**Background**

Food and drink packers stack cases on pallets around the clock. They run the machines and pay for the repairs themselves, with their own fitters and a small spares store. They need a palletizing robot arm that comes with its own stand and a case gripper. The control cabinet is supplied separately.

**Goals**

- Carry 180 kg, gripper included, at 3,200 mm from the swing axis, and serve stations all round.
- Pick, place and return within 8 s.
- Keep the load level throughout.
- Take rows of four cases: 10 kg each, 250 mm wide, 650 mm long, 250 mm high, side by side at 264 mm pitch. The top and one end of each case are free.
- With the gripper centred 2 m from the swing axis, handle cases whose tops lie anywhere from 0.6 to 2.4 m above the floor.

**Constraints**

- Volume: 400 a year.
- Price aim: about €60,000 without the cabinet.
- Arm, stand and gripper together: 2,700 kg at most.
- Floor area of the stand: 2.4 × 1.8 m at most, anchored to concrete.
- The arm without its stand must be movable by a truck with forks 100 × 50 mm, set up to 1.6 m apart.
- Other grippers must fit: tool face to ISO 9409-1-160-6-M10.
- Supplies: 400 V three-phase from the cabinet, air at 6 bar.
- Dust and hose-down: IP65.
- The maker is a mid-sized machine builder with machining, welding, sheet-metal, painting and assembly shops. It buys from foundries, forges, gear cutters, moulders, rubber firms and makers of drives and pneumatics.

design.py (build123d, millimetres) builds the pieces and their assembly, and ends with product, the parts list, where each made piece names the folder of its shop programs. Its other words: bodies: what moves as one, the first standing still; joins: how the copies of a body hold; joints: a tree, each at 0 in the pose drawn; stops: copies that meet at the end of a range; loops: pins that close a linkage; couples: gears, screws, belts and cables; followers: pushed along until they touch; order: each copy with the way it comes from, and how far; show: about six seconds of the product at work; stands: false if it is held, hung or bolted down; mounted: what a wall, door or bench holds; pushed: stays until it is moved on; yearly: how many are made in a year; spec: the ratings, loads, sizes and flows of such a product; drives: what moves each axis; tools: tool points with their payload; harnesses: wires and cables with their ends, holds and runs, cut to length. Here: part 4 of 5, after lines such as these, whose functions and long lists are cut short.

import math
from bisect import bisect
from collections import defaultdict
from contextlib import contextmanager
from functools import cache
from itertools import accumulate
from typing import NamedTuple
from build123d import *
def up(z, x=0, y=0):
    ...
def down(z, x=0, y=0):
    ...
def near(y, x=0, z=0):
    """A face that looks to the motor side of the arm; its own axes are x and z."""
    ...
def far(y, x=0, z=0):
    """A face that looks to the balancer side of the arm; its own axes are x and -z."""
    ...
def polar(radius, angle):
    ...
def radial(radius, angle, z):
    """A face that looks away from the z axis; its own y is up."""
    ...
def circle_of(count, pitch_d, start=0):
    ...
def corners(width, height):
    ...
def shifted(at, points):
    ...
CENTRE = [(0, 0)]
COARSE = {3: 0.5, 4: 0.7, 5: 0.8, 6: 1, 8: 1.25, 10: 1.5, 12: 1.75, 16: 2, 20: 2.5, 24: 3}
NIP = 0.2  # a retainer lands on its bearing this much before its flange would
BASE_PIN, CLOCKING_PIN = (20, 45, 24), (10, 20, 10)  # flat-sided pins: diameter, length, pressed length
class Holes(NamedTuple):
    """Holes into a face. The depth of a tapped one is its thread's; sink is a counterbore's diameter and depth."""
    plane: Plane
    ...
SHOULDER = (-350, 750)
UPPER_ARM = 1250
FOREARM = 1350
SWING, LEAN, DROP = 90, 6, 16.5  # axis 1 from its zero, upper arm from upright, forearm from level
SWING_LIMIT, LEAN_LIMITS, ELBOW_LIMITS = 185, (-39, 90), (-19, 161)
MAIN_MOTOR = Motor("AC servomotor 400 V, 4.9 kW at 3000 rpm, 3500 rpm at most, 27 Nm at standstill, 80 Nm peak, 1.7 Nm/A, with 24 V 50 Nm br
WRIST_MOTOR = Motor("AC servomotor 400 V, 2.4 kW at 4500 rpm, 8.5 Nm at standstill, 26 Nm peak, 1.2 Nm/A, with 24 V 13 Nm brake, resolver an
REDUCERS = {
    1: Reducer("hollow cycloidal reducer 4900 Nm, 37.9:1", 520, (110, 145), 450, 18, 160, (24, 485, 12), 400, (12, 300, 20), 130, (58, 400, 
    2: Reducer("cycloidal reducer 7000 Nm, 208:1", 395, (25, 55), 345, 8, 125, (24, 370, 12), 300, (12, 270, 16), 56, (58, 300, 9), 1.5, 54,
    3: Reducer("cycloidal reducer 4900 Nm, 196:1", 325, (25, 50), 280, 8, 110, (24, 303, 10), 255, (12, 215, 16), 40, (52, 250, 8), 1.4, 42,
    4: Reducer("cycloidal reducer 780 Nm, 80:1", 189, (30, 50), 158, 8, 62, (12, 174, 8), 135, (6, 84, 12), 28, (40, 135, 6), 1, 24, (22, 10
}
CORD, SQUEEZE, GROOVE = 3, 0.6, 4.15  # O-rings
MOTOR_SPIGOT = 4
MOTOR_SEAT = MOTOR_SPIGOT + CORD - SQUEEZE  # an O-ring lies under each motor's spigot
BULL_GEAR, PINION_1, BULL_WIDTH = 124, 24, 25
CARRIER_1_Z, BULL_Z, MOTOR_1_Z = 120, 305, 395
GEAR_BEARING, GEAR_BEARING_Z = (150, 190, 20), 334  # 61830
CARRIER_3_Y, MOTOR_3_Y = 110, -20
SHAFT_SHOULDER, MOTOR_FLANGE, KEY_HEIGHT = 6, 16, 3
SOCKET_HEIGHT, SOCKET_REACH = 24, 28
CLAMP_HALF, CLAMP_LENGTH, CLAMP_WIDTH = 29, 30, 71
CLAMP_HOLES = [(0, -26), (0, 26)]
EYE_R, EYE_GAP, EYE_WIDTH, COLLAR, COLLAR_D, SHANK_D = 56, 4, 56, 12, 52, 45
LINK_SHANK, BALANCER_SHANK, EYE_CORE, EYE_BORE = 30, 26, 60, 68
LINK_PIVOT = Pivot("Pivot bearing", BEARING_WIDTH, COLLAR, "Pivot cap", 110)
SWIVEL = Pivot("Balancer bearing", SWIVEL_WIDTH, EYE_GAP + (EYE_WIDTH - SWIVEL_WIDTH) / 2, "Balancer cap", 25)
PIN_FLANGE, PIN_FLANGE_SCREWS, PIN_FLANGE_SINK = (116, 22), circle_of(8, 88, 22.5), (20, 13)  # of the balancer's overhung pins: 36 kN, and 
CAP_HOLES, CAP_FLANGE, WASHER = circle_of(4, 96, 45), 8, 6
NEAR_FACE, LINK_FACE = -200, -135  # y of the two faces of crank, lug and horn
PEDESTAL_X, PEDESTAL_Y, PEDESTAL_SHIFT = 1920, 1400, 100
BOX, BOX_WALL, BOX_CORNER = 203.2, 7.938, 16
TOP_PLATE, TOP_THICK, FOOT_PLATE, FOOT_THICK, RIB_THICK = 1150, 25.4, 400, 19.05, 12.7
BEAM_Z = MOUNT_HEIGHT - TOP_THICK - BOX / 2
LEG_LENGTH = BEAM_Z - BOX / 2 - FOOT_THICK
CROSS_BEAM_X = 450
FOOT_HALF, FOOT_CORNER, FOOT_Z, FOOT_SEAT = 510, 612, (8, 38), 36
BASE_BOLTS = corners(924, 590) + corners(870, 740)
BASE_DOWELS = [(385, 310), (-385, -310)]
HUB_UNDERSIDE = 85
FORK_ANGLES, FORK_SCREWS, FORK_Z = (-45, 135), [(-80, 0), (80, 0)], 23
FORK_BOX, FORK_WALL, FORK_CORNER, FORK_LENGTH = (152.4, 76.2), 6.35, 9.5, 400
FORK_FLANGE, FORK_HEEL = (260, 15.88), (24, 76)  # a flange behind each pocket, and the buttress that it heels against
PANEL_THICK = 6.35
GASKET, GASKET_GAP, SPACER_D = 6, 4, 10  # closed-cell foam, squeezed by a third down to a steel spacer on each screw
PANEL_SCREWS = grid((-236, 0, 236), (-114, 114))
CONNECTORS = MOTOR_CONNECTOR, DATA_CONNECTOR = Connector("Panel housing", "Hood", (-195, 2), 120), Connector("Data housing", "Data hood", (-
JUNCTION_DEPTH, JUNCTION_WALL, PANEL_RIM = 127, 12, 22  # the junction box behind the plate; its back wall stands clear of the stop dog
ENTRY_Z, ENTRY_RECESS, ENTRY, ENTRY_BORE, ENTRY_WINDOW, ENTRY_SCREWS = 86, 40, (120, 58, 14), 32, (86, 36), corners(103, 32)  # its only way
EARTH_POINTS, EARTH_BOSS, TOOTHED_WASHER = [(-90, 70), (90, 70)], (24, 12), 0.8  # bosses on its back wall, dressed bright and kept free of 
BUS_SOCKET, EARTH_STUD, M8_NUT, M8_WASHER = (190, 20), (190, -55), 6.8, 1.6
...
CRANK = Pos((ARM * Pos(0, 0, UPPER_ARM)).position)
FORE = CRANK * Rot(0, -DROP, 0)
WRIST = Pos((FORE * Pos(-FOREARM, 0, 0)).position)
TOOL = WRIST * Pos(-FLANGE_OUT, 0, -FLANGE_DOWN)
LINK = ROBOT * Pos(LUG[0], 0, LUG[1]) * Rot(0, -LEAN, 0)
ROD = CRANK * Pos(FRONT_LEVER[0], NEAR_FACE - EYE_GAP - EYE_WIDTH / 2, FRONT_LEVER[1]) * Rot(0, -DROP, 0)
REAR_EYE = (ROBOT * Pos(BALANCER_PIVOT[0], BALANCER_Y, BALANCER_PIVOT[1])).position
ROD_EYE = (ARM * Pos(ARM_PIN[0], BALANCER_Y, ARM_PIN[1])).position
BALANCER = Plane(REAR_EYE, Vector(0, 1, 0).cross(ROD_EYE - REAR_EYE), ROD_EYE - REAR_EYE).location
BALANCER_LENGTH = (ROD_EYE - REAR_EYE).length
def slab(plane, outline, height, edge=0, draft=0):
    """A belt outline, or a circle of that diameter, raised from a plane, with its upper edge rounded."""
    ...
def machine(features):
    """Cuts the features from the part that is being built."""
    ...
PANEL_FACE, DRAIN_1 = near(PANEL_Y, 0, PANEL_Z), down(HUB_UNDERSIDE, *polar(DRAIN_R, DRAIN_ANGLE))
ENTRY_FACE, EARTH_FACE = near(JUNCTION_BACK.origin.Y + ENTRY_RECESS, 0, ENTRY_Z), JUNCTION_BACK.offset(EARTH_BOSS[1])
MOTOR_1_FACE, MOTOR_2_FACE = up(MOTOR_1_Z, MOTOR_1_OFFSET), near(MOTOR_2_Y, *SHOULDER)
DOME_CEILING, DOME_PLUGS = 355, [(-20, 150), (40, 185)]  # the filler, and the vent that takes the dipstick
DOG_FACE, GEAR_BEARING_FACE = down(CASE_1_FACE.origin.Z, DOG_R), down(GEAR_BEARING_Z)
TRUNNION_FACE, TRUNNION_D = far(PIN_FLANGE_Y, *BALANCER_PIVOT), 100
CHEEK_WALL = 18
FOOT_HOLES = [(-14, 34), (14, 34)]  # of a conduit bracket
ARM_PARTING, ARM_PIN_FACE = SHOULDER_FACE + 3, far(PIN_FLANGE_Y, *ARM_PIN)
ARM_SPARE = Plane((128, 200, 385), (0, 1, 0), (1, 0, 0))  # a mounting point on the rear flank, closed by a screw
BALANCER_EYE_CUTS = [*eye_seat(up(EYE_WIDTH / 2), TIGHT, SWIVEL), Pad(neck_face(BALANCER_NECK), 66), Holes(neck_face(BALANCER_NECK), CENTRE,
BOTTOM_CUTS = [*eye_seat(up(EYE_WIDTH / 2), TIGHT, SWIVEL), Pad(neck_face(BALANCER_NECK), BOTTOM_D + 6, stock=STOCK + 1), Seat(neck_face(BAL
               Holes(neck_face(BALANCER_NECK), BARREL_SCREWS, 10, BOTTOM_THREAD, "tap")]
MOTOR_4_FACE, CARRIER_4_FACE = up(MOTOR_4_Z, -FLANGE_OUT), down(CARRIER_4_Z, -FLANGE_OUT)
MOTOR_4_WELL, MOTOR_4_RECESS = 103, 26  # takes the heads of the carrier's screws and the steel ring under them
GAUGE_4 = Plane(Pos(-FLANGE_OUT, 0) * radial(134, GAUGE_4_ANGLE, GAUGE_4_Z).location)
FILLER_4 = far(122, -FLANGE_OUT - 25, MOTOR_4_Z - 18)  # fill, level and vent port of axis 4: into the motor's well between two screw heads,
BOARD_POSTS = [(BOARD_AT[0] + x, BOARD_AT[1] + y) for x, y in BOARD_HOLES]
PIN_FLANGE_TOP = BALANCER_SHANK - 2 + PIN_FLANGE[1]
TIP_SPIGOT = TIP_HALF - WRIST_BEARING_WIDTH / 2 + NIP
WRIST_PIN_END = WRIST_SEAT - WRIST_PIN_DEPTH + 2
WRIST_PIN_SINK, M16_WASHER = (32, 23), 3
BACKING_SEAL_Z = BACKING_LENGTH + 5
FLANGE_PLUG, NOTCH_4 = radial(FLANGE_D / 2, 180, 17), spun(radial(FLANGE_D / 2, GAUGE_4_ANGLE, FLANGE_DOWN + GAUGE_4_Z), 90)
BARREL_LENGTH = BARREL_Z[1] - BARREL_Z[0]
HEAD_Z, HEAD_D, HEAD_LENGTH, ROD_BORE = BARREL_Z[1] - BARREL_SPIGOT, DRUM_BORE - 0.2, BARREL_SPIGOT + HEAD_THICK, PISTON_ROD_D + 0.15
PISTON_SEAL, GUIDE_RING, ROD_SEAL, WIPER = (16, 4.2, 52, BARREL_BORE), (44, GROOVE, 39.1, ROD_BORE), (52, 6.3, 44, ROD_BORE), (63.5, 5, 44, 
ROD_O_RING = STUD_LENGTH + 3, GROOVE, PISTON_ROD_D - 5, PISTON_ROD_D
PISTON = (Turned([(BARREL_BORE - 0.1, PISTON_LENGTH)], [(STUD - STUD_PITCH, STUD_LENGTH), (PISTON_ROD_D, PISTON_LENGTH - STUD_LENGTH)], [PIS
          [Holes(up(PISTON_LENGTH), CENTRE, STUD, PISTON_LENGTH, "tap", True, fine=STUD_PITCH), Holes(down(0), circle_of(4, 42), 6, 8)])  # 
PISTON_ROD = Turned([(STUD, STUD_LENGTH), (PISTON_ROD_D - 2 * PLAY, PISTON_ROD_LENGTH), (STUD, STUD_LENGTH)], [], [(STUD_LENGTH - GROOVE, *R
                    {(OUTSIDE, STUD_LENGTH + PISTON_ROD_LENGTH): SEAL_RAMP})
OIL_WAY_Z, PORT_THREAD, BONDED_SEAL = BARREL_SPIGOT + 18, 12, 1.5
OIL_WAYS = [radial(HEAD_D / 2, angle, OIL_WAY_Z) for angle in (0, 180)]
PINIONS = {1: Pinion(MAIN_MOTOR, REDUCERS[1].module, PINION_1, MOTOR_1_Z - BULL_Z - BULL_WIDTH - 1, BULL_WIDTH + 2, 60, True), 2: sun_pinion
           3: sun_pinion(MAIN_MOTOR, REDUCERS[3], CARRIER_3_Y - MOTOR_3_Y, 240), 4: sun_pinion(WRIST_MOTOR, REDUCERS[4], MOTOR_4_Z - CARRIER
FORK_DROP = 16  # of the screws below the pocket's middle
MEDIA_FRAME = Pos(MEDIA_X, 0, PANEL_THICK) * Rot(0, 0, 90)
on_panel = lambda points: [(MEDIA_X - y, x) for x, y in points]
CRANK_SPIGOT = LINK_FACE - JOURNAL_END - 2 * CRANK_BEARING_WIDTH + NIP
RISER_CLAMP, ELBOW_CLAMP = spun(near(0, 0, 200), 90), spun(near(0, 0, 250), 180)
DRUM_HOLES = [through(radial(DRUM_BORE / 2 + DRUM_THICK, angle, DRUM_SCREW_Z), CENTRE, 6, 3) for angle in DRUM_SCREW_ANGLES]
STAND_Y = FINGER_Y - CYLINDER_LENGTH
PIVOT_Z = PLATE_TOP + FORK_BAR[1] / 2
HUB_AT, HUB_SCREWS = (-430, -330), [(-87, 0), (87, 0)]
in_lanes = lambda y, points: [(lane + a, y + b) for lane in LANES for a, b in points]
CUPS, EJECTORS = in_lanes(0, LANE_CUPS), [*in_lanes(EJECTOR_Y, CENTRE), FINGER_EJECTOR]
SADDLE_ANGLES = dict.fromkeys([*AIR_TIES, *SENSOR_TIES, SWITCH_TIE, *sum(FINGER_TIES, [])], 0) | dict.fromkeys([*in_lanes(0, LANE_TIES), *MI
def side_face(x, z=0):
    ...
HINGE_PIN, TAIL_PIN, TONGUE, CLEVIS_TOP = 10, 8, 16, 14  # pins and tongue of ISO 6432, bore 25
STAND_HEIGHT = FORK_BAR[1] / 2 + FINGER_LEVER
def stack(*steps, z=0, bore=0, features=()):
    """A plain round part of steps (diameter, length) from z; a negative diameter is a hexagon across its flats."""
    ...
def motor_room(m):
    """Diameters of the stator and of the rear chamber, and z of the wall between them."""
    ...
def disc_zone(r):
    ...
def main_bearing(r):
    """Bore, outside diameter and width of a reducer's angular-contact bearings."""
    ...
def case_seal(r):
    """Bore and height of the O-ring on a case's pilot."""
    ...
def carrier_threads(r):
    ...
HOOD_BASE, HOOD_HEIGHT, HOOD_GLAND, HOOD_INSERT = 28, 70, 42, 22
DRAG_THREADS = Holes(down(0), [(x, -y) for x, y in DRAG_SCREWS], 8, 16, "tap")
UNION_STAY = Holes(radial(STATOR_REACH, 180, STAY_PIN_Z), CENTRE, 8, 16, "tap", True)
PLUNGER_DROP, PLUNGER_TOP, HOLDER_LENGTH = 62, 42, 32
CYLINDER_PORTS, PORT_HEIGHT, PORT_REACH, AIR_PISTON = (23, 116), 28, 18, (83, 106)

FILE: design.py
def make_air_cylinder():
    """ISO 6432, bore 25, along y from its rear pivot, with a push-in tee on each port."""
    with BuildPart() as barrel:
        add(stack((32, 20), (27, 73), (32, 20), (22, 22), z=13).moved(far(0).location))
        add(slab(side_face(-TONGUE / 2), [(0, 0, 11), (24, 0, 11)], TONGUE))
        for y in CYLINDER_PORTS:
            add([slab(up(0, 0, y), 11, PORT_HEIGHT), slab(side_face(-PORT_REACH, PORT_HEIGHT), [(y, 0, 6.5), (y, 1, 6.5)], 2 * PORT_REACH)])
        add(stack((25, AIR_PISTON[1] - AIR_PISTON[0] + STROKE[1] - STROKE[0]), (10.06, 60), z=AIR_PISTON[0] + STROKE[0]).moved(far(0).location), mode=Mode.SUBTRACT)
        machine([Holes(side_face(TONGUE / 2), CENTRE, TAIL_PIN + 0.05, TONGUE, through=True),
                 Holes(side_face(PORT_REACH, PORT_HEIGHT), [(y, 0) for y in CYLINDER_PORTS], 6, 2 * PORT_REACH, through=True)])
    return barrel.part


def make_air_piston():
    with BuildPart() as rod:
        add(stack((24.94, AIR_PISTON[1] - AIR_PISTON[0]), (10, CYLINDER_LENGTH - 40 - AIR_PISTON[1]), (15, 32), z=AIR_PISTON[0]).moved(far(0).location))
        add(stack((26, TONGUE), z=-TONGUE / 2).moved(Pos(0, CYLINDER_LENGTH) * side_face(0).location))
        machine([Holes(side_face(TONGUE / 2), [(CYLINDER_LENGTH, 0)], HINGE_PIN + 0.05, TONGUE, through=True)])
    return rod.part


# ======================================================================================================================
# Materials and finishes
# ======================================================================================================================

ORANGE, DARK, BLACK, GREY = "#ea6a2c paint", "#3d403f paint", "#1b1c1b paint", "#55585a paint"
IRON, CAST_ALLOY, ALLOY, SHEET_ALLOY, STEEL, CHROMOLY, CASE_STEEL = "ductile iron", "aluminium A356", "aluminium 6061-T6", "aluminium 5052-H32", "structural steel S355", "alloy steel 42CrMo4", "case-hardening steel 16MnCr5"
MADE = [
    (STEEL, BLACK, "Foot plate, Foot rib, Leg, Long beam, Side beam, Cross beam, Gusset, Top plate, Console, Riser bracket, Elbow bracket, Torque stay, Clamp ring"),
    (STEEL, DARK, "Rear guard, Drum, Drum ring, Drum lid, Balancer barrel"),
    (STEEL, ORANGE, "Fork pocket, Fork flange"),
    (STEEL, "blackened steel", "Drag ring, Cable tube, Backing ring"),
    (STEEL, BLACK, "Tie rod"),
    (IRON, DARK, "Base, Balancer eye, Balancer bottom"),
    (IRON, ORANGE, "Carousel"),
    (CAST_ALLOY, ORANGE, "Upper arm, Bell crank, Rear link, Rod end, Wrist"),
    (CAST_ALLOY, DARK, "Forearm, Board box"),
    (ALLOY, ORANGE, "Pivot cap"),
    (ALLOY, "aluminium", "Wrist retainer, Crank retainer, Post, Console spacer, Adaptor, Gripper plate, Finger, Finger fork, Cylinder stand"),
    ("aluminium 7075-T6", DARK, "Balancer head"),
    (SHEET_ALLOY, DARK, "Connector plate, Box lid"),
    (SHEET_ALLOY, GREY, "Media panel"),
    (CHROMOLY, "blackened steel", "Tool flange, Pin washer, Wrist spacer, Stop dog, Pressure ring"),
    (CHROMOLY, "steel", "Link pin, Balancer pin, Wrist pin"),
    (CHROMOLY, "chrome", "Piston rod"),
    ("phosphor bronze", "bronze", "Piston"),
    (CASE_STEEL, "steel", "Pinion A1, Pinion A2, Pinion A3, Pinion A4"),
    ("foam", "black rubber", "Connector gasket, Box gasket"),  # closed-cell EPDM
    ("FR4", "green plastic", "Resolver board"),
    (ALLOY, ORANGE, "Balancer cap"),
]
PIECES = {name: {"folder": name.lower().replace(" ", "_"), "material": material, "finish": finish} for material, finish, names in MADE for name in names.split(", ")}


def thread(d, pitch, start, end, male=True):
    return {"male": male, "d": d, "pitch": pitch, "from": [0, 0, start], "to": [0, 0, end]}


def tapped(holes):
    return [{"male": False, "d": holes.d, "pitch": holes.pitch, "from": holes.plane.from_local_coords((*at, 0)), "to": holes.plane.from_local_coords((*at, -holes.depth))} for at in holes.at]


def buy(name, article, finish, grams, material="steel", **more):
    PIECES[name] = {"bought": article, "finish": finish, "material": material, "grams": round(grams), **more}


PIECES["Balancer eye"]["threads"] = tapped(BALANCER_EYE_CUTS[-1])
PIECES["Piston"]["threads"] = tapped(PISTON[1][0])
PIECES["Balancer bottom"]["threads"] = tapped(BOTTOM_CUTS[-1])
PIECES["Piston rod"]["threads"] = [thread(STUD, STUD_PITCH, 0, STUD_LENGTH - GROOVE), thread(STUD, STUD_PITCH, PISTON_ROD.length - STUD_LENGTH + GROOVE, PISTON_ROD.length)]
MOTORS = {"Main motor": MAIN_MOTOR, "Wrist motor": WRIST_MOTOR}
for label, motor in MOTORS.items():
    for (part, finish), kg in zip(dict(housing=BLACK, stator="copper", rotor="steel", bearing="steel", brake="blackened steel", resolver="brass", socket="nickel").items(), motor.kg):
        buy(f"{label} {part}", motor.name, finish, 1000 * kg)
    PIECES[f"{label} rotor"]["threads"] = tapped(motor.shaft_thread)
for axis, reducer in REDUCERS.items():
    for (part, finish), kg in zip(dict(case="blackened steel", carrier="steel", crank="steel", disc="steel", bearing="chrome").items(), reducer.kg):
        buy(f"Reducer A{axis} {part}", reducer.name, finish, 1000 * kg)
    PIECES[f"Reducer A{axis} carrier"]["threads"] = tapped(carrier_threads(reducer))
buy("Centre gear", REDUCERS[1].name, "steel", 13000)
for part, share in (("inner", 0.4), ("outer", 0.6)):
    buy(f"Pivot bearing {part}", "sealed double-row taper roller bearing 40x80x45", "steel", 950 * share)
    buy(f"Balancer bearing {part}", "sealed spherical roller bearing BS2-2208-2RS, 40x80x28", "steel", 570 * share)
    buy(f"Wrist bearing {part}", "matched pair of sealed taper roller bearings 32208, back to back with spacer rings, 40x80x80", "steel", 1500 * share)
    buy(f"Gear bearing {part}", "deep-groove ball bearing 61830, 150x190x20", "steel", 1200 * share)
    buy(f"Crank bearing {part}", "sealed thin-section four-point ball bearing 280x320x20, clearance C3", "steel", 2300 * share)
TRUNK, BRANCH, TWIG = 33, 29, 23  # nominal widths of the braid and the two corrugated conduits
CONDUITS = {TRUNK: 32, BRANCH: 34, TWIG: 28}  # the bore of each one's clamp, 0.5 to 1 under its outside
for outside in CONDUITS.values():
    buy(f"Clamp half {outside}", f"DIN 3015 pipe clamp half, group 5, {outside} mm", "black plastic", 30, "PA6")
buy("Cable clip", "rubber-lined cable clip DIN 3016, 19 x 15", "zinc steel", 14)
buy("Shaft seal", "radial shaft seal DIN 3760 125x150x12 NBR", "black rubber", 110, "rubber NBR")
buy("Buffer A1", "polyurethane block buffer 140x76x180, bonded to steel end and centre plates", "black plastic", 4500, threads=tapped(DRAG_THREADS))
for name, (d, length, stud), grams in (("Buffer A2", SHOULDER_STOP.buffer, 1400), ("Buffer A3", ELBOW_STOP.buffer, 800)):
    buy(name, f"polyurethane stop buffer {d}x{length}, bonded to steel end plates, stud M{stud}", "black plastic", grams, threads=[thread(stud, COARSE[stud], 0, -BUFFER_STUD)])
buy("Flat-sided pin", "flat-sided dowel pin 20 m6 x 45, head f7, hardened and ground", "steel", 95)
buy("Flat-sided pin 10x20", "flat-sided (diamond) dowel pin 10 m6 x 20, head f7, hardened and ground", "steel", 10)
buy("Oil plug", "screw plug DIN 908 M16x1.5 with sealing ring", "zinc steel", 22, threads=[thread(16, 1.5, 0, -12)])
buy("Gauge cartridge", "zeroing gauge cartridge M16x1.5 with cap; hardened pin with a 90 degree point, 5 stroke, sprung back", "zinc steel", 70, threads=[thread(16, 1.5, 0, -24)])
buy("Cable gland", "EMC cable gland M16x1.5", "nickel", 24, "brass", threads=[thread(16, 1.5, 0, -6)])
buy("Blind grommet", f"blind grommet for a {PORT_D} hole, {PORT_RIM[1]} wall", "black rubber", 35, "rubber")
buy("Grommet 20", "sealing grommet IP67 for a 20 hole, 6 wall, 10 hose", "black rubber", 3, "rubber")
buy("Grommet 16", "grommet for a 16 hole, 16 wall, 6 hose", "black rubber", 5, "rubber")
buy("Tie saddle", "screw-down cable tie saddle 22x16x10, for M4", "black plastic", 2, "PA6")
buy("Gasket spacer", "steel spacer 6.4x10x4", "zinc steel", 1.5)
buy("Guide ring", "split PTFE rod guide ring 36x39.1x4", "grey plastic", 2, "PTFE", flexible=True)
buy("Piston seal", "piston seal ISO 7425-1 63x52x4.2, glide ring on a rubber energiser, 400 bar", "black rubber", 5, "rubber NBR")
buy("Rod seal", "rod seal ISO 5597 36x44x6.3, U-cup with back-up ring, 400 bar", "blue rubber", 3, "rubber NBR")
buy("Wiper", "rod wiper ISO 6195 type A 36x44x5/8", "black rubber", 2, "rubber NBR")
buy("Bonded seal", "bonded sealing washer M16, steel with an NBR lip", "zinc steel", 3)
for connector, inserts, grams in ((MOTOR_CONNECTOR, "size 24B, four modules of 4 x 40 A 830 V, one of 8 x 16 A and the frame's earth contact", (360, 500)), (DATA_CONNECTOR, "size 16B, signal insert", (260, 380))):
    for name, weight in zip((connector.housing, connector.hood), grams):
        buy(name, f"heavy-duty connector set IP65, gasketed bulkhead housing and side-entry hood, {inserts}", "#9a9da3 paint", weight, "aluminium")
buy("Cable entry", "cable entry plate IP66, size 16B, with moulded-on gasket and 32 sealing membranes for 2 to 10.5 mm", "grey plastic", 60, "PA6")
buy("Toothed washer", "serrated contact washer DIN 6798 A 8.4", "zinc steel", 1)
buy("Bus socket", "M23 panel socket IP67, 8 pins, M20x1.5 with O-ring", "nickel", 60, "brass", threads=[thread(20, 1.5, 0, -10)])
buy("Air inlet", "bulkhead push-in elbow M16x1.5 for 10 mm hose", "brass", 70, "brass", threads=[thread(16, 1.5, 0, -22)])
buy("Accumulator", "nitrogen bladder accumulator 0.7 l, 250 bar, with gas valve and burst disc", BLACK, 2700, threads=[thread(16, 1.5, 0, -PORT_THREAD)])
buy("Pressure gauge", "glycerine-filled pressure gauge 40, 250 bar, M16x1.5", "stainless steel", 110, threads=[thread(16, 1.5, 0, -PORT_THREAD)])
buy("Filling valve", "hydraulic filling and bleeding coupling with cap, M16x1.5", "zinc steel", 70, threads=[thread(16, 1.5, 0, -PORT_THREAD)])
UNION = "rotary feed-through ISO 9409-1-160, air and 8 slip-ring ways"
buy("Feed-through rotor", UNION, "aluminium", 3900, "aluminium")
buy("Feed-through stator", UNION, "aluminium", 1400, "aluminium", threads=tapped(UNION_STAY))
buy("Stay pin", "shoulder screw ISO 7379 10x16, M8", "blackened steel", 25, threads=[thread(8, COARSE[8], 0, -13)])
buy("Plunger", "bellows suction cup 50 on spring plunger M16x1.5", "nickel", 140, threads=[thread(16, 1.5, 0, 20)])
buy("Small cup", PIECES["Plunger"]["bought"], "dark grey rubber", 15, "rubber NBR")
buy("Cup holder", "bellows suction cup 78 on holder M16x1.5", "nickel", 90, threads=[thread(16, 1.5, 0, 18)])
buy("Large cup", PIECES["Cup holder"]["bought"], "#55553f rubber", 40, "rubber NBR")
buy("Ejector", "vacuum ejector with silencer, 24 V vacuum switch and a flow check valve in each of its four outlets, 6 bar", "#2f5f9f plastic", 240, "aluminium")
buy("Valve terminal", "fieldbus valve terminal, six valves, 24 V 8 W", "#8fb0d0 paint", 1500, "aluminium")
buy("Sensor hub", "M12 sensor distributor, six ports, 24 V", "black plastic", 180, "PA6")
buy("Case sensor", "sprung feeler switch M12x1, 50 stroke, PNP, 24 V 0.3 W", "nickel", 60, "brass", threads=[thread(12, 1, 0, -45)])
buy("Blanking plug", "push-in blanking plug 6", "blue plastic", 1, "PA6")
buy("Air cylinder", "pneumatic cylinder ISO 6432 25x50 with rod eye, 6 bar", "aluminium", 260, "aluminium")
buy("Air piston", PIECES["Air cylinder"]["bought"], "chrome", 150)
buy("Finger bush", "bronze plain bush 10x12x20", "bronze", 6, "bronze")

# ======================================================================================================================
# Putting it together: each copy's place, body and step, in the order of assembly
# ======================================================================================================================

PLACES, BODIES, STEPS = defaultdict(list), defaultdict(list), [[]]
JOINS, JOINTS, LOOPS, COUPLES, DRIVES, STOPS = [], [], [], [], [], []
CLAMPS, HOLDS, SOCKETS = {}, {}, {}  # for the wiring
UP, DOWN, NEAR, FAR = Vector(0, 0, 1), Vector(0, 0, -1), Vector(0, -1, 0), Vector(0, 1, 0)
FLIP = Rot(180, 0, 0)
CASE_ANGLES = {1: 0, 2: -LEAN, 3: DROP - LEAN, 4: 0}  # of each reducer's case against its carrier, as drawn


def way(frame, local=(0, 0, 1)):
    return (frame * Pos(*local)).position - frame.position


def lifted(frame, z):
    return frame * Pos(0, 0, z)


def spread(frame, points):
    return [frame * Pos(*at) for at in points]


def put(piece, body, *places):
    names = [f"{piece}-{len(PLACES[piece]) + k + 1}" for k in range(len(places))]
    PLACES[piece] += places
    BODIES[body] += names
    return names


def step(names, source, travel):
    STEPS[-1].append({"put": names, "from": source, "travel": travel} if STEPS[-1] else {"put": names})
    return names


def fit(piece, body, places, travel=40, source=None):
    """Puts copies on in one step, along their own z unless another way is given."""
    places = places if isinstance(places, list) else [places]
    return step(put(piece, body, *places), source or way(places[0]), travel)


@contextmanager
def built_aside(name, source, travel, sidestep=None):
    """A group; with a sidestep it arrives that far beside its place, and is then pushed home."""
    STEPS.append([])
    yield
    steps = STEPS.pop()
    way_in = {"path": [sidestep, source * travel]} if sidestep else {"from": source, "travel": travel}
    STEPS[-1] += [{"group": name, "steps": steps}, {"put": ["@" + name], **way_in}]


def standard(name, article):
    PIECES.setdefault(name, {"bought": article})
    return name


def screws(d, length, body, frame, points=CENTRE, sunk=0):
    """Class 12.9. Every screw, nut and stud is set with threadlocker, which is not listed as a join"""
    return fit(standard(f"Screw M{d}x{length}", f"ISO4762 M{d}x{length}"), body, spread(frame, points), length + sunk + 5)


def nuts(size, body, frame, points=CENTRE, norm="ISO4032"):
    return fit(standard(f"Nut {size}", f"{norm} {size}"), body, spread(frame, points), 25)


def washers(size, body, place):
    return fit(standard(f"Washer {size}", f"ISO7089 {size}"), body, place, 30)


def dowels(d, length, body, places):
    return fit(standard(f"Dowel {d}x{length}", f"ISO2338 {d}x{length}"), body, places, length + 10)


def clocking_pin(face, at, owner, body):
    """A pilot centres the joint, so its one pin is relieved toward the pilot and only sets the angle."""
    _, length, pressed = CLOCKING_PIN
    join("press", fit("Flat-sided pin 10x20", body, spread(lifted(face, -pressed), at), length + 10), owner)


def o_ring(bore, body, place, source):
    return fit(standard(f"O-ring {bore}", f"ORING {bore}x{CORD}"), body, place, 20, source)


def join(how, names, others):
    JOINS.extend([a, b, how] for a, b in zip(names, others * len(names) if len(others) == 1 else others))


def hinge(name, on, moves, at, axis, **more):
    JOINTS.append({"name": name, "type": "hinge", "on": on, "moves": moves, "at": at.position, "axis": axis, **more})


def end_stop(joint, at, between):
    STOPS.append({"joint": joint, "at": at, "between": between})


def loop(a, b, at, axis):
    LOOPS.append({"between": [a, b], "at": at.position, "axis": axis})


def gearing(follows, driver, ratio, *between):
    COUPLES.append({"follows": follows, "drive": driver, "ratio": ratio, "between": between, "unit": True})

def reducer_unit(axis, frame, carrier_body, case_body, sense):
    """Bolts a reducer into the link that holds its case. sense: how the case turns about z as the axis turns."""
    r, name = REDUCERS[axis], f"Reducer A{axis}"
    (low, high), width, (seal, seal_z) = disc_zone(r), main_bearing(r)[2], case_seal(r)
    case_frame, cranked = frame * Rot(0, 0, CASE_ANGLES[axis]), r.pins[0] * CASE_ANGLES[axis]
    with built_aside(f"reducer {axis}", -way(frame), r.length):
        case, carrier = put(f"{name} case", case_body, case_frame), put(f"{name} carrier", carrier_body, frame)
        parts = case + carrier + put(f"{name} bearing", case_body, lifted(frame, low - width), lifted(frame, high))
        for k, at in enumerate(spread(frame, circle_of(3, r.crank_circle)), 1):
            body = f"A{axis} crank {k}"
            parts += put(f"{name} crank", body, at * Rot(0, 0, cranked))
            hinge(body, carrier_body, body, lifted(at, high), way(frame))
        for k, side in enumerate((1, -1)):
            body, at = f"A{axis} disc {k + 1}", frame * Pos(*polar(side * r.throw, cranked), low + k * r.discs[1])
            parts += put(f"{name} disc", body, at * Rot(0, 0, 180 * k))
            hinge(body, f"A{axis} crank 1", body, at * Pos(r.crank_circle / 2, 0, r.discs[1] / 2), way(frame))
        # Where the case turns, its pins roll the first disc; where the carrier turns, it takes the first crank along
        first, others = ("crank 1", ["disc 1", "disc 2"]) if axis == 3 else ("disc 1", ["crank 1", "disc 2"])
        part = lambda label: f"{name} {label.replace(' ', '-')}"
        gearing(f"A{axis} {first}", f"A{axis}", sense * r.pins[0] * (1 if axis == 3 else -1), part(first), (carrier if axis == 3 else case)[0])
        for label in others + ["crank 2", "crank 3"]:
            driver = "disc 1" if "crank" in label else "crank 1"
            gearing(f"A{axis} {label}", f"A{axis} {driver}", -1, part(label), part(driver))
        if axis == 1:
            hinge("centre gear", case_body, "centre gear", lifted(frame, r.length), way(frame))
            gearing("centre gear", "A1", -1 - r.pins[0] * r.planet / r.sun, "Centre gear-1", carrier[0])
        step(parts, way(frame), 0)
        o_ring(seal, case_body, lifted(frame, seal_z), way(frame))
        o_ring(r.face_seal, carrier_body, lifted(frame, (CORD - SQUEEZE) / 2), -way(frame))
    d = r.case_screws[2]
    screws(d, {12: 55, 10: 45, 8: 35}[d], case_body, lifted(case_frame, r.flange[0]) * FLIP, r.case_holes)


def motor_unit(axis, flange, body, side, pointing):
    """Bolts on a motor with its pinion. side: where its sockets stand; pointing: how its power and resolver sockets are turned from the flange's way."""
    p, r = PINIONS[axis], REDUCERS[axis]
    m, label, rotor_body = p.motor, "Wrist motor" if p.motor is WRIST_MOTOR else "Main motor", f"rotor {axis}"
    frame, shaft = flange * Rot(0, 0, side), flange * Rot(0, 0, 180 / p.teeth if axis == 1 else CASE_ANGLES[axis] * r.pins[0] * r.planet / r.sun)
    sockets = [frame * Plane(((m.flange - 28) / 2, y, z), (0, 0, -1), (1, 0, 0)).location * Rot(0, 0, angle) for y, z, angle in zip((-m.stagger, m.stagger), (m.length - 54, m.length - 24), pointing)]
    o_ring(m.spigot - 2 * CORD, body, lifted(flange, -(MOTOR_SPIGOT + MOTOR_SEAT) / 2), way(flange))
    with built_aside(f"motor {axis}", way(flange), p.start + p.width + 10):
        parts = {part: put(f"{label} {part}", body, frame) for part in ("housing", "stator", "brake", "resolver")}
        parts |= {"rotor": put(f"{label} rotor", rotor_body, shaft), "bearing": put(f"{label} bearing", body, lifted(frame, 8), lifted(frame, motor_room(m)[2] + 2)), "socket": put(f"{label} socket", body, *sockets)}
        step(sum(parts.values(), []), UP, 0)
        sleeve = lifted(shaft, -SHAFT_SHOULDER) * FLIP
        pinion = fit(f"Pinion A{axis}", rotor_body, sleeve)
        screws(m.screw, p.bolt, rotor_body, lifted(sleeve, p.blank.length - p.bolt_hole.sink[1]))
    screws(m.screw, {12: 35, 8: 30}[m.screw], body, lifted(flange, MOTOR_FLANGE), m.holes)
    hinge(rotor_body, body, rotor_body, lifted(flange, m.length / 3), way(flange))
    wheel, teeth, copy, sense = ("centre gear", BULL_GEAR, "Centre gear-1", -1) if axis == 1 else (f"A{axis} crank 1", r.planet, f"Reducer A{axis} crank-1", 1)
    COUPLES.append({"follows": rotor_body, "drive": wheel, "ratio": sense * teeth / p.teeth, "between": [pinion[0], copy]})
    for kind, pins, name, at in zip("mr", (6, 8), parts["socket"], sockets):
        SOCKETS[f"{kind}{axis}"] = {"on": name, "by": f"M23 {pins}", "at": (at * Pos(SOCKET_REACH, 0, SOCKET_HEIGHT)).position, "out": way(at, (1, 0, 0))}
    return parts["stator"] + parts["rotor"]


def drive(joint, by, rated, peak, speed):
    DRIVES.append({"joint": joint, "by": by, "rated": rated, "peak": peak, "speed": speed, "brake": True})


def pivot_stud(face, owner, body):
    join("press", fit("Link pin", body, lifted(face, 2 - LINK_SHANK), LINK_SHANK + 5), owner)


def flanged_stud(face, owner, body):
    join("press", fit("Balancer pin", body, lifted(face, PIN_FLANGE[1] - PIN_FLANGE_TOP), BALANCER_SHANK + 5), owner)
    screws(12, 35, body, lifted(face, PIN_FLANGE[1] - PIN_FLANGE_SINK[1]), PIN_FLANGE_SCREWS)  # 40 kN each


def pivot_bearing(face, eye, eye_body, pin_body, pivot=LINK_PIVOT):
    inner, outer = put(f"{pivot.bearing} inner", pin_body, lifted(face, pivot.collar)), put(f"{pivot.bearing} outer", eye_body, lifted(face, pivot.collar))
    step(inner + outer, way(face), 75)
    join("press", outer, eye)


def close_pivot(face, eye_body, pin_body, pivot=LINK_PIVOT):
    end = lifted(face, pivot.collar + pivot.width)
    fit("Pin washer", pin_body, end, 20)
    screws(12, pivot.screw, pin_body, lifted(end, WASHER))
    fit(pivot.cap, eye_body, end, 30)
    screws(6, 20, eye_body, lifted(end, pivot.spigot + CAP_FLANGE), CAP_HOLES)


def clamp(names, body, seat, conduit=BRANCH):
    """Notes a clamp, or a stack of two, for the conduit; its halves go on with the harness."""
    for level, name in enumerate(names.split()):
        CLAMPS[name] = (body, lifted(seat, CLAMP_HALF * (2 * level + 1)), f"Clamp half {CONDUITS[conduit]}", level, level == len(names.split()) - 1)


def build_pedestal():
    """All fillet welds (MAG)."""
    middle = Pos(0, PEDESTAL_SHIFT)
    legs_at = spread(middle, corners(PEDESTAL_X - BOX, PEDESTAL_Y - BOX))
    feet = fit("Foot plate", "base", legs_at)
    legs = fit("Leg", "base", [lifted(at, FOOT_THICK + LEG_LENGTH / 2) * Rot(0, 90, 0) for at in legs_at], source=UP)
    join("weld", legs, feet)
    for at, leg, foot in zip(legs_at, legs, feet):
        ribs = fit("Foot rib", "base", [at * Rot(0, 0, 90 * k) * near(RIB_THICK / 2, BOX / 2, FOOT_THICK).location for k in range(4)], source=UP)
        join("weld", ribs, [leg])
        join("weld", ribs, [foot])
    sides = [(middle * Rot(0, 0, 90 * k), *(PEDESTAL_X, PEDESTAL_Y)[::(-1) ** k]) for k in range(4)]
    beams = [fit("Side beam" if k % 2 else "Long beam", "base", side * Pos(0, (BOX - depth) / 2, BEAM_Z), BOX + 10)[0] for k, (side, _, depth) in enumerate(sides)]
    join("weld", beams, beams[1:] + beams[:1])
    for (side, length, depth), beam, pair in zip(sides, beams, ((0, 2), (2, 3), (3, 1), (1, 0))):
        under = side * Pos(0, BOX_CORNER + RIB_THICK / 2 - depth / 2, BEAM_Z - BOX / 2)
        gussets = fit("Gusset", "base", [under * Rot(0, 0, turn_by) * far(-RIB_THICK / 2, BOX - length / 2).location for turn_by in (0, 180)], source=way(side, (0, -1, 0)))
        for names, others in ((gussets, [beam]), (gussets, [legs[k] for k in pair]), ([legs[k] for k in pair], [beam])):
            join("weld", names, others)
    cross = fit("Cross beam", "base", [middle * Pos(side * CROSS_BEAM_X, 0, BEAM_Z) * Rot(0, 90 - 90 * side, 0) * Rot(0, 0, 90) for side in (-1, 1)], BOX + 10)
    top = fit("Top plate", "base", lifted(ROBOT, -TOP_THICK))
    for others in (beams[:1], beams[2:3], top):
        join("weld", cross, others)
    join("weld", top, beams[:1])
    round_pin, flat_pin = spread(lifted(ROBOT, -BASE_PIN[2]), BASE_DOWELS)
    join("press", dowels(*BASE_PIN[:2], "base", round_pin) + fit("Flat-sided pin", "base", flat_pin * Rot(0, 0, math.degrees(math.atan2(*BASE_DOWELS[0][::-1])))), top)


def build_base():
    hinge("A1", "base", "carousel", lifted(ROBOT, CARRIER_1_Z + 80), UP, range=[-SWING_LIMIT - SWING, SWING_LIMIT - SWING])
    hinge("trailing stop", "base", "trailing stop", lifted(ROBOT, DRAG_Z), UP, range=[-DRAG_SWING, DRAG_SWING])
    base = fit("Base", "base", ROBOT)  # the foil shims that level it on the welded top are left out
    fit(standard("Bolt M24x60", "ISO4017 M24x60"), "base", spread(lifted(ROBOT, FOOT_SEAT), BASE_BOLTS), 65)
    for angle in FORK_ANGLES:
        face = ROBOT * radial(FOOT_CORNER, angle, FORK_Z).location
        with built_aside(f"fork pocket at {angle}", way(face), 40):
            flange = fit("Fork flange", "base", face)
            join("weld", fit("Fork pocket", "base", face * Pos(0, FORK_DROP, FORK_FLANGE[1] + FORK_BOX[0] / 2) * Rot(-90, 0, 0), source=way(face)), flange)
        screws(12, 45, "base", lifted(face, FORK_FLANGE[1] + FORK_WALL), FORK_SCREWS)
    fit("Oil plug", "base", ROBOT * DRAIN_1.location, 25)
    with built_aside("cable tube", UP, 40):
        foot = lifted(ROBOT, HUB_UNDERSIDE + 1)
        join("press", fit("Cable tube", "base", foot), base)
        o_ring(TUBE_D - 5, "base", lifted(foot, TUBE_SEAL_Z + 2), DOWN)
    with built_aside("trailing stop", UP, 280):
        under = lifted(ROBOT, DRAG_Z)
        fit("Drag ring", "trailing stop", under)
        fit("Buffer A1", "trailing stop", lifted(under, DRAG_THICK))
        screws(8, 20, "trailing stop", under * FLIP, DRAG_THREADS.at)
    clamp("base", "base", ROBOT * BASE_CLAMP.location, TRUNK)
    entry = ROBOT * ENTRY_FACE.location
    HOLDS["entry"] = {"by": fit("Cable entry", "base", entry, ENTRY_RECESS + JUNCTION_DEPTH + 5)[0], "at": lifted(entry, ENTRY[2] / 2).position, "along": FAR}
    screws(5, 25, "base", lifted(entry, ENTRY[2]), ENTRY_SCREWS)
    for name, spot in zip(("earth", "bond"), spread(ROBOT * EARTH_FACE.location, EARTH_POINTS)):
        fit("Toothed washer", "base", spot, 15)
        lug = lifted(spot, TOOTHED_WASHER)
        SOCKETS[name] = {"on": screws(8, 12, "base", lug)[0], "by": "ring M8", "at": lug.position, "out": DOWN, "row": NEAR}


def build_carousel():
    with built_aside("carousel", UP, 280):
        carousel = fit("Carousel", "carousel", ROBOT)
        dog = ROBOT * DOG_FACE.location
        fit("Stop dog", "carousel", lifted(dog, -DOG_SPIGOT))
        screws(12, 50, "carousel", lifted(dog, DOG_FLANGE[1]), DOG_SCREWS)
        with built_aside("centre gear", DOWN, 100):  # its bearing is pressed on at the bench; the outer ring's load stands still, so it slides into the dome
            centre_gear, seat = fit("Centre gear", "centre gear", lifted(ROBOT, CARRIER_1_Z)), lifted(ROBOT, GEAR_BEARING_Z)
            rings = step(put("Gear bearing inner", "centre gear", seat) + put("Gear bearing outer", "carousel", seat), UP, 30)
            join("press", rings[:1], centre_gear)
        reducer_unit(1, lifted(ROBOT, CARRIER_1_Z), "base", "carousel", 1)
    screws(20, 65, "base", ROBOT * down(HUB_UNDERSIDE).location, REDUCERS[1].carrier_holes)
    join("press", fit("Shaft seal", "carousel", lifted(ROBOT, DOME_Z - 12), 25), carousel)
    fit("Oil plug", "carousel", spread(lifted(ROBOT, DOME_Z - 1), DOME_PLUGS), 20)
    fit("Console spacer", "carousel", spread(ROBOT * near(NEAR_FACE).location, CONSOLE_POSTS))
    screws(12, 35, "carousel", ROBOT * far(NEAR_FACE + CHEEK_WALL).location, [(x, -z) for x, z in CONSOLE_POSTS])
    drive("A1", motor_unit(1, ROBOT * MOTOR_1_FACE.location, "carousel", -90, (90, -90)), 4200, 12000, 105)
    for seat in SHOULDER_STOP.seats(SHOULDER):
        fit("Buffer A2", "carousel", ROBOT * seat.location, BUFFER_STUD + 3)
    for gauge in (GAUGE_1, GAUGE_2):
        fit("Gauge cartridge", "carousel", ROBOT * gauge.location)
    clamp("top", "carousel", ROBOT * TOP_CLAMP.location, TRUNK)
    for names, seat in zip(("disc1 upper1", "disc2 upper2", "disc3", "disc4"), DISC_CLAMPS):
        clamp(names, "carousel", ROBOT * seat.location)


def build_upper_arm():
    hinge("A2", "carousel", "upper arm", ARM * Pos(0, 60), NEAR, range=[limit - LEAN for limit in LEAN_LIMITS])
    with built_aside("upper arm", FAR, 120):
        fit("Upper arm", "upper arm", ARM)
        fit("Blind grommet", "upper arm", [ARM * port.location for port in ARM_PORTS], 25)
        reducer_unit(2, ARM * far(0).location * Rot(0, 0, LEAN), "carousel", "upper arm", -1)
        reducer_unit(3, FORE * far(CARRIER_3_Y).location, "forearm", "upper arm", 1)
        fit("Oil plug", "upper arm", [ARM * plug.location for plug in ARM_PLUGS], 30)
        for seat in ELBOW_STOP.seats((0, UPPER_ARM)):
            fit("Buffer A3", "upper arm", ARM * seat.location, BUFFER_STUD + 3)
        screws(8, 16, "upper arm", ARM * ARM_SPARE.location)
    flange = ROBOT * MOTOR_2_FACE.location
    screws(16, 70, "carousel", flange, REDUCERS[2].carrier_holes)
    drive("A2", motor_unit(2, flange, "carousel", 0, (-90, -90)), 4500, 13300, 95)
    foot = ROBOT * RISER_FOOT.location
    fit("Riser bracket", "carousel", foot)
    screws(8, 16, "carousel", lifted(foot, BRACKET_THICK), FOOT_HOLES)
    clamp("riser", "carousel", foot * RISER_CLAMP.location)
    for name, seat in zip(("arm1", "arm2"), ARM_CLAMPS):
        clamp(name, "upper arm", ARM * seat.location)


def build_forearm():
    elbow = 90 - LEAN + DROP
    # Axis 2 narrows this range, by way of the bell crank's stops
    hinge("A3", "upper arm", "forearm", FORE * Pos(0, CARRIER_3_Y + 55), NEAR, range=[limit - elbow for limit in ELBOW_LIMITS])
    # The crank stays level, so its range on the forearm limits the sum of axes 2 and 3. The other passive pivots swing as far as their loops take them
    hinge("bell crank", "forearm", "bell crank", CRANK * Pos(0, JOURNAL_END + CRANK_BEARING_WIDTH), NEAR, range=[DROP - drop for drop in DROP_STOPS])
    with built_aside("forearm", NEAR, 120):
        forearm = fit("Forearm", "forearm", FORE)
        fit("Blind grommet", "forearm", [FORE * port.location for port in FOREARM_PORTS], 25)  # they close the core's two openings
        fit("Gauge cartridge", "forearm", FORE * GAUGE_3.location, 100)
        screws(12, 25, "forearm", FORE * FOREARM_SPARE.location)
        seat = FORE * far(-WRIST_BEARING_WIDTH / 2, -FOREARM).location
        rings = step(put("Wrist bearing inner", "wrist", seat) + put("Wrist bearing outer", "forearm", seat), FAR, 2 * TIP_HALF + 10)
        join("press", rings[1:], forearm)
        fit("Wrist retainer", "forearm", lifted(seat, WRIST_BEARING_WIDTH))
        screws(6, 20, "forearm", lifted(seat, WRIST_BEARING_WIDTH + TIP_SPIGOT + CAP_FLANGE), CAP_HOLES)
    flange = FORE * near(MOTOR_3_Y).location
    with built_aside("backing ring", NEAR, 320):
        fit("Backing ring", "forearm", flange * FLIP)
        o_ring(HUB_BORE - 5, "forearm", lifted(flange * FLIP, BACKING_SEAL_Z + 2), FAR)
    screws(16, 140, "forearm", lifted(flange, -17), REDUCERS[3].carrier_holes)
    with built_aside("bell crank", NEAR, 150):
        crank = fit("Bell crank", "bell crank", CRANK)
        for k in range(2):
            seat = CRANK * far(JOURNAL_END + k * CRANK_BEARING_WIDTH).location
            rings = step(put("Crank bearing inner", "forearm", seat) + put("Crank bearing outer", "bell crank", seat), FAR, 60)
            join("press", rings[1:], crank)
        fit("Crank retainer", "bell crank", CRANK * far(LINK_FACE + NIP - CRANK_SPIGOT).location)
        screws(6, 20, "bell crank", CRANK * far(LINK_FACE + NIP + CAP_FLANGE).location, CRANK_SCREWS)
        for seat, drop in zip(CRANK_SEATS, DROP_STOPS):
            end_stop("bell crank", DROP - drop, fit("Buffer A3", "bell crank", CRANK * seat.location, BUFFER_STUD + 3) + forearm)
    fit("Clamp ring", "forearm", FORE * near(JOURNAL_END).location)
    screws(5, 20, "forearm", FORE * near(JOURNAL_END - CLAMP_RING_THICK).location, JOURNAL_SCREWS)
    drive("A3", motor_unit(3, flange, "forearm", -90, (-70, -70)), 4200, 12200, 95)
    foot = FORE * ELBOW_FOOT.location
    fit("Elbow bracket", "forearm", foot)
    screws(8, 20, "forearm", lifted(foot, BRACKET_THICK), FOOT_HOLES)
    clamp("elbow", "forearm", foot * ELBOW_CLAMP.location)
    for name, seat in zip(("fore1", "fore2", "fore3", "motor3"), FOREARM_CLAMPS):
        clamp(name, "forearm", FORE * seat.location, TWIG)


def build_wrist():
    hinge("wrist", "forearm", "wrist", WRIST, NEAR)
    hinge("A4", "wrist", "flange", lifted(TOOL, 55), DOWN, range=[-350, 350])
    with built_aside("wrist", Vector(-1, 0, 0), 160, NEAR * WRIST_SIDESTEP):
        wrist = fit("Wrist", "wrist", WRIST)
        join("press", fit("Wrist spacer", "wrist", WRIST * far(WRIST_SEAT).location, 160), wrist)
        clocking_pin(WRIST * CARRIER_4_FACE.location, REDUCERS[4].dowels, wrist, "wrist")
        with built_aside("tool flange", DOWN, 80):
            fit("Tool flange", "flange", TOOL)
            fit("Oil plug", "flange", lifted(TOOL * FLANGE_PLUG.location, -6), 25)
            reducer_unit(4, WRIST * CARRIER_4_FACE.location, "wrist", "flange", 1)
        flange = WRIST * MOTOR_4_FACE.location
        fit("Pressure ring", "wrist", lifted(flange, -MOTOR_4_RECESS))
        screws(12, 45, "wrist", lifted(flange, WASHER - MOTOR_4_RECESS), REDUCERS[4].carrier_holes)
        drive("A4", motor_unit(4, flange, "wrist", 90, (90, 90)), 540, 1650, 300)
        fit("Gauge cartridge", "wrist", WRIST * GAUGE_4.location)
        fit("Oil plug", "wrist", WRIST * FILLER_4.location, 25)
    join("press", fit("Wrist pin", "wrist", WRIST * far(WRIST_PIN_END).location, 200), wrist)
    sunk = WRIST * far(CHEEK_Y[1] - WRIST_PIN_SINK[1]).location
    washers("M16", "wrist", sunk)
    screws(16, 200, "wrist", lifted(sunk, M16_WASHER))
    clamp("wrist", "wrist", WRIST * WRIST_CLAMP.location, TWIG)


def build_linkage():
    faces = [LINK * far(LINK_FACE, 0, z).location for z in (0, UPPER_ARM)]
    hinge("rear link", "carousel", "rear link", lifted(faces[0], 35), NEAR)
    loop("rear link", "bell crank", lifted(faces[1], 35), NEAR)
    pivots = list(zip(faces, ("Carousel-1", "Bell crank-1"), ("carousel", "bell crank")))
    for face, owner, body in pivots:
        pivot_stud(face, [owner], body)
    with built_aside("rear link", FAR, 60):
        link = fit("Rear link", "rear link", LINK)
        for face, _, body in pivots:
            pivot_bearing(face, link, "rear link", body)
    for face, _, body in pivots:
        close_pivot(face, "rear link", body)

    eyes = [ROD * near(0, x).location * Rot(0, 0, turn_by) for x, turn_by in ((0, 180), (-FOREARM, 0))]
    hinge("tie rod", "bell crank", "tie rod", eyes[0], NEAR)
    loop("tie rod", "wrist", eyes[1], NEAR)
    pivots = [(lifted(eye, -EYE_GAP - EYE_WIDTH / 2), owner, body) for eye, owner, body in zip(eyes, ("Bell crank-1", "Wrist-1"), ("bell crank", "wrist"))]
    for face, owner, body in pivots:
        pivot_stud(face, [owner], body)
    with built_aside("tie rod", NEAR, 60):
        rod = fit("Tie rod", "tie rod", ROD)
        for eye, (face, _, body) in zip(eyes, pivots):
            end = fit("Rod end", "tie rod", eye, ROD_SOCKET + 5, way(eye, (-1, 0, 0)))
            join("glue", end, rod)
            join("press", dowels(8, 55, "tie rod", eye * Pos(ROD_PIN, 0, -27.5)), end)
            pivot_bearing(face, end, "tie rod", body)
    for face, _, body in pivots:
        close_pivot(face, "tie rod", body)


def build_balancer():
    along, at = way(BALANCER), lambda z: lifted(BALANCER, z)
    eyes = [Plane(centre, side * along, FAR).location for centre, side in ((REAR_EYE, 1), (ROD_EYE, -1))]
    faces = [lifted(eye, -EYE_GAP - EYE_WIDTH / 2) for eye in eyes]
    piston_z = BALANCER_LENGTH - BALANCER_NECK - PISTON_ROD_LENGTH - STUD_LENGTH
    hinge("balancer", "carousel", "balancer", eyes[0], NEAR)
    JOINTS.append({"name": "balancer rod", "type": "slide", "on": "balancer", "moves": "balancer rod", "at": at(BARREL_Z[1]).position, "axis": along,
                   "range": [round(BARREL_Z[0] - piston_z, 1), round(HEAD_Z - PISTON_LENGTH - piston_z, 1)]})
    loop("balancer rod", "upper arm", eyes[1], NEAR)
    flanged_stud(ROBOT * TRUNNION_FACE.location, ["Carousel-1"], "carousel")
    flanged_stud(ARM * ARM_PIN_FACE.location, ["Upper arm-1"], "upper arm")
    with built_aside("balancer", FAR, 180):
        pivot_bearing(faces[0], fit("Balancer bottom", "balancer", eyes[0]), "balancer", "carousel", SWIVEL)
        fit("Balancer barrel", "balancer", at(BARREL_Z[0]))
        with built_aside("piston", along, BARREL_LENGTH):  # with head and eye, so that no tool has to grip the rod
            fit("Piston rod", "balancer rod", at(piston_z))
            o_ring(ROD_O_RING[2], "balancer rod", at(piston_z + ROD_O_RING[0] + 2), -along)
            fit("Piston", "balancer rod", at(piston_z), 50, -along)
            fit("Piston seal", "balancer rod", at(piston_z + PISTON_SEAL[0] + 0.5), 25, -along)
            with built_aside("balancer head", along, 140):
                fit("Balancer head", "balancer", at(HEAD_Z))
                o_ring(BARREL_BORE - 5, "balancer", at(HEAD_Z + 6), -along)
                fit("Guide ring", "balancer", at(HEAD_Z + GUIDE_RING[0]), 30)
                fit("Rod seal", "balancer", at(HEAD_Z + ROD_SEAL[0] + 0.4), 25)
                fit("Wiper", "balancer", at(HEAD_Z + WIPER[0]), 15)
                for oil_way in OIL_WAYS:
                    fit("Oil plug", "balancer", lifted(at(HEAD_Z) * oil_way.location, -6), 25)
                ports = spread(at(BARREL_Z[1]) * FLIP, ACCUMULATORS) + spread(at(HEAD_Z + HEAD_LENGTH), ACCUMULATORS)
                for piece, port in zip(("Accumulator", "Accumulator", "Pressure gauge", "Filling valve"), ports):
                    fit("Bonded seal", "balancer", port, 10)
                    fit(piece, "balancer", port, 20)
            with built_aside("balancer eye", along, 40):
                pivot_bearing(faces[1], fit("Balancer eye", "balancer rod", eyes[1]), "balancer rod", "upper arm", SWIVEL)
        fit(standard("Stud M10x375", "ROD M10x375"), "balancer", spread(at(HEAD_Z + HEAD_LENGTH + 12), BARREL_SCREWS), 380)
        nuts("M10", "balancer", at(HEAD_Z + HEAD_LENGTH), BARREL_SCREWS)
        with built_aside("drum", -along, 520):
            drum = fit("Drum", "balancer", BALANCER)
            join("weld", fit("Drum ring", "balancer", at(DRUM_RING_Z), 160, -along), drum)  # TIG stitches
        for hole in DRUM_HOLES:
            screws(6, 16, "balancer", BALANCER * hole.plane.location)
        fit("Drum lid", "balancer", at(DRUM_Z[0]) * FLIP)
        screws(8, 160, "balancer", at(DRUM_Z[0] - DRUM_PLATE) * FLIP, DRUM_EARS)
    close_pivot(faces[0], "balancer", "carousel", SWIVEL)
    close_pivot(faces[1], "balancer rod", "upper arm", SWIVEL)


DECK = lifted(TOOL, PLATE_TOP)

def build_finger(number, lane):
    finger, barrel, rod, across = f"finger {number}", f"cylinder {number}", f"grip {number}", Vector(1, 0, 0)
    pivot, tail = TOOL * Pos(lane, FINGER_Y, PIVOT_Z), DECK * Pos(lane, STAND_Y, STAND_HEIGHT)
    hinge(finger, "flange", finger, pivot, across)
    hinge(barrel, "flange", barrel, tail, across)
    JOINTS.append({"name": rod, "type": "slide", "on": barrel, "moves": rod, "at": (tail * Pos(0, AIR_PISTON[1])).position, "axis": FAR, "range": list(STROKE)})
    loop(rod, finger, lifted(pivot, FINGER_LEVER), across)
    with built_aside(finger, FAR, 80):
        bar_copy = fit("Finger", finger, pivot)
        for side in (0, 180):
            join("press", fit("Finger bush", finger, pivot * Rot(0, 0, side) * side_face(2).location, 25), bar_copy)
        holder = pivot * far(-FINGER_BAR[1] / 2, 0, -FINGER_CUP).location
        step(put("Cup holder", finger, holder) + put("Large cup", finger, lifted(holder, -HOLDER_LENGTH)), NEAR, 25)
        fork = fit("Finger fork", "flange", pivot, source=NEAR)
        join("press", dowels(HINGE_PIN, 70, "flange", pivot * side_face(-35).location), fork)
    screws(8, 50, "flange", lifted(pivot, FORK_BAR[1] / 2), FORK_HOLES)
    stand = fit("Cylinder stand", "flange", lifted(tail, -STAND_HEIGHT))
    screws(6, 30, "flange", lifted(tail, -STAND_HEIGHT - GRIPPER_PLATE[2]) * FLIP, STAND_HOLES)
    cylinder = step(put("Air cylinder", barrel, tail) + put("Air piston", rod, tail), UP, 40)
    join("press", dowels(TAIL_PIN, 40, "flange", tail * side_face(-20).location), stand)
    join("press", dowels(HINGE_PIN, 40, finger, pivot * side_face(-20, FINGER_LEVER).location), bar_copy)
    if number == 1:  # the last cylinder on the two air lines
        join("press", fit("Blanking plug", barrel, [tail * Pos(0, y) * side_face(-PORT_REACH, PORT_HEIGHT).location * FLIP for y in CYLINDER_PORTS], 20), cylinder[:1])
    DRIVES.append({"joint": rod, "by": cylinder, "rated": 245, "peak": 295, "speed": 150})


def build_gripper():
    clocking_pin(TOOL * FLIP, TOOL_DOWEL, ["Tool flange-1"], "flange")
    step(put("Feed-through rotor", "flange", TOOL) + put("Feed-through stator", "wrist", TOOL), DOWN, 30)
    fit("Torque stay", "wrist", WRIST * STAY_FACE.location)
    screws(6, 16, "wrist", lifted(WRIST * STAY_FACE.location, STAY_THICK), STAY_SCREWS)
    fit("Stay pin", "wrist", TOOL * UNION_STAY.plane.location)
    under = lifted(TOOL, -UNION_LENGTH - ADAPTOR_THICK)
    with built_aside("adaptor", DOWN, 30):
        adaptor = fit("Adaptor", "flange", under)
        clocking_pin(lifted(under, ADAPTOR_THICK), TOOL_DOWEL, adaptor, "flange")
        fit("Post", "flange", spread(DECK, POSTS), source=DOWN)
        screws(12, 25, "flange", lifted(under, ADAPTOR_THICK - 12.5), POSTS)
    screws(10, 80, "flange", under * FLIP, TOOL_HOLES)
    underside = lifted(DECK, -GRIPPER_PLATE[2])
    with built_aside("gripper", DOWN, 40):
        fit("Gripper plate", "flange", underside)
        for at in spread(underside, CUPS):
            step(put("Plunger", "flange", at) + put("Small cup", "flange", lifted(at, -PLUNGER_DROP)), DOWN, PLUNGER_TOP + 5)
        fit("Grommet 16", "flange", spread(DECK, in_lanes(0, [FINGER_HOSE])), 25)
        fit("Tie saddle", "flange", [DECK * Pos(*at) * Rot(0, 0, angle) for at, angle in SADDLE_ANGLES.items()], 15)
        screws(4, 10, "flange", lifted(DECK, SADDLE_FLOOR), SADDLE_ANGLES)
        for piece, places, holes in (("Ejector", EJECTORS, EJECTOR_SCREWS), ("Valve terminal", [VALVE_AT], VALVE_SCREWS), ("Sensor hub", [HUB_AT], HUB_SCREWS)):
            fit(piece, "flange", spread(DECK, places))
            screws(5, 16, "flange", lifted(DECK, 4), [hole for at in places for hole in shifted(at, holes)])
        fit("Case sensor", "flange", spread(DECK, SENSORS), 110)
        for number, lane in enumerate(LANES, 1):
            build_finger(number, lane)
    screws(12, 35, "flange", underside * FLIP, POSTS)


BOX_FRAME = ROBOT * Pos(*BOARD_BOX_AT)
PANEL_FRAME = lifted(ROBOT * PANEL_FACE.location, GASKET_GAP)
HOODS = {c: PANEL_FRAME * Pos(*c.at, PANEL_THICK) for c in CONNECTORS}


def build_electrics():
    lower = {name: fit(piece, body, middle, 20) for name, (body, middle, piece, level, _) in CLAMPS.items() if not level}
    for name, (body, middle, piece, level, is_top) in CLAMPS.items():  # the harness is laid in, and the clamps are closed
        HOLDS[name] = {"by": (lower.get(name) or fit(piece, body, middle, 20))[0], "at": middle.position, "along": way(middle, (1, 0, 0))}
        HOLDS[name]["after"] = fit(piece, body, middle * FLIP, 20, way(middle))[0]
        if is_top:
            screws(6, 130 if level else 70, body, lifted(middle, CLAMP_HALF), CLAMP_HOLES)
        if name in ("riser", "elbow"):
            nuts("M6", body, lifted(middle, -CLAMP_HALF - BRACKET_THICK) * FLIP, CLAMP_HOLES)
    seat = FORE * CLIP_SEAT.location
    clip = fit("Cable clip", "forearm", seat, 20)[0]
    HOLDS["clip"] = {"by": clip, "at": (seat * Pos(*CLIP_RING)).position, "along": way(seat, (-1, 0, 0)), "after": clip}
    screws(6, 12, "forearm", lifted(seat, 2))
    with built_aside("board box", UP, 40):
        fit("Board box", "carousel", BOX_FRAME)
        fit("Cable gland", "carousel", [at * FLIP for at in spread(BOX_FRAME, GLANDS)], 12)
        fit("Resolver board", "carousel", BOX_FRAME * Pos(*BOARD_AT), 60)
        screws(3, 8, "carousel", lifted(BOX_FRAME, BOARD_AT[2] + BOARD[2]), BOARD_POSTS)
        fit("Console", "carousel", ROBOT, source=DOWN)
        screws(6, 16, "carousel", lifted(BOX_FRAME, -BRACKET_THICK) * FLIP, BOX_SCREWS)
    screws(12, 25, "carousel", ROBOT * near(NEAR_FACE - CONSOLE_POST - BRACKET_THICK).location, CONSOLE_POSTS)
    fit("Connector gasket", "base", ROBOT * PANEL_FACE.location)
    fit("Gasket spacer", "base", spread(ROBOT * PANEL_FACE.location, PANEL_SCREWS), 10)
    with built_aside("connector plate", NEAR, 50):
        fit("Connector plate", "base", PANEL_FRAME)
        face, media = lifted(PANEL_FRAME, PANEL_THICK), PANEL_FRAME * MEDIA_FRAME
        fit("Grommet 20", "base", spread(face, on_panel(AIR_INLETS[:1])), 15)
        for c, hood in HOODS.items():
            fit(c.housing, "base", hood)
            screws(4, 10, "base", lifted(hood, 4), c.screws, HOOD_HEIGHT)
            fit(c.hood, "base", lifted(hood, HOOD_BASE))
        fit("Bus socket", "base", face * Pos(*BUS_SOCKET), 20)
        # The earth stud: inside, the strap to the base; outside, a nut that locks it on the bare plate, and one for the cell's bonding conductor
        inner, outer = PANEL_FRAME * Pos(*EARTH_STUD) * FLIP, face * Pos(*EARTH_STUD)
        SOCKETS["stud"] = {"on": screws(8, 30, "base", inner)[0], "by": "ring M8", "at": inner.position, "out": way(face, (-1, 0, 0)), "row": FAR}
        fit("Toothed washer", "base", outer, 30)
        nuts("M8", "base", lifted(outer, TOOTHED_WASHER))
        washers("M8", "base", lifted(outer, TOOTHED_WASHER + M8_NUT))
        nuts("M8", "base", lifted(outer, TOOTHED_WASHER + M8_NUT + M8_WASHER))
        with built_aside("media panel", NEAR, 30):
            fit("Media panel", "base", media)
            fit("Air inlet", "base", spread(lifted(media, MEDIA_DEPTH), AIR_INLETS), 30)
            nuts("M16x1.5", "base", lifted(media, MEDIA_DEPTH - MEDIA_THICK) * FLIP, [(x, -y) for x, y in AIR_INLETS], "ISO4035")
        screws(5, 8, "base", lifted(media, MEDIA_THICK), MEDIA_SCREWS)
    screws(6, 20, "base", face, PANEL_SCREWS)
    rim = lifted(BOX_FRAME, BOARD_BOX[2])
    fit("Box gasket", "carousel", rim, 20)
    fit("Gasket spacer", "carousel", spread(rim, LID_SCREWS), 10)
    fit("Box lid", "carousel", lifted(rim, GASKET_GAP), 20)
    screws(5, 20, "carousel", lifted(rim, GASKET_GAP + LID_THICK), LID_SCREWS)
    fit("Rear guard", "carousel", ROBOT * GUARD_FACE.location)
    screws(6, 12, "carousel", lifted(ROBOT * GUARD_FACE.location, GUARD_THICK), GUARD_SCREWS)


for stage in (build_pedestal, build_base, build_carousel, build_upper_arm, build_forearm, build_wrist, build_linkage, build_balancer, build_gripper, build_electrics):
    stage()

# ======================================================================================================================
# Wiring and hoses. The controller stands in a cabinet of its own
#   400 V three-phase from the cabinet's four servo amplifiers, through the left hood: motors 1 to 3 (16 A at
#       standstill, 47 A for a second, 340 V induced at top speed) on 6 mm2 in the lead, 40 A contacts, and screened single
#       cores of 4 mm2 in the robot; motor 4 (7 A, 22 A peak, 290 V) on 2.5 and 1.5 mm2
#   24 V from the cabinet's brake output, on two 1.5 mm2 wires to each motor: brakes 1 to 3 (1.2 A), brake 4 (0.7 A)
#   24 V 0.5 A from the cabinet, through the right hood, with RS-422 both ways: resolver board, which makes 5 V and 3.3 V
#   Resolvers 1 to 4 and the motors' winding sensors: each on a cable of four screened pairs to the resolver board
#   24 V 0.5 A and CAN through the bus socket, and 6 bar air through the inlet, both by way of the rotary feed-through:
#       valve terminal, which switches an ejector for each lane, one for the fingers' cups, and the finger cylinders, and
#       reads the lanes' vacuum switches and the two case sensors
#   Protective earth from the left hood: a core to each motor, and a wire to a screw in the base. A 16 mm2 strap bonds the
#       connector plate, and its stud for the cell's bonding conductor, to a second screw. Fuses are in the cabinet
#   Stop buttons and gate switches act in the cabinet: they cut the amplifiers and the brake output, and the brakes close
# ======================================================================================================================

HARNESSES = []
ALONG_X = Vector(1, 0, 0)
CORE_COLOURS = ("white", "brown", "green", "yellow", "grey", "pink", "blue", "red")  # DIN 47100 pairs
CAN_PINS = ((2, "red"), (3, "black"), (4, "white"), (5, "blue"))  # M12, CiA 303-1; pin 1 takes the screen
SENSOR_PINS = ((1, "brown"), (3, "blue"), (4, "black"), (2, "white"), (5, "grey"), (6, "pink"), (7, "green"), (8, "yellow"))  # IEC 60947-5-2: +24 V, 0 V, signals
POWER_PINS = 6 * len(REDUCERS) + 1  # a module of four for each motor, then the brakes' module; the last is the base's earth
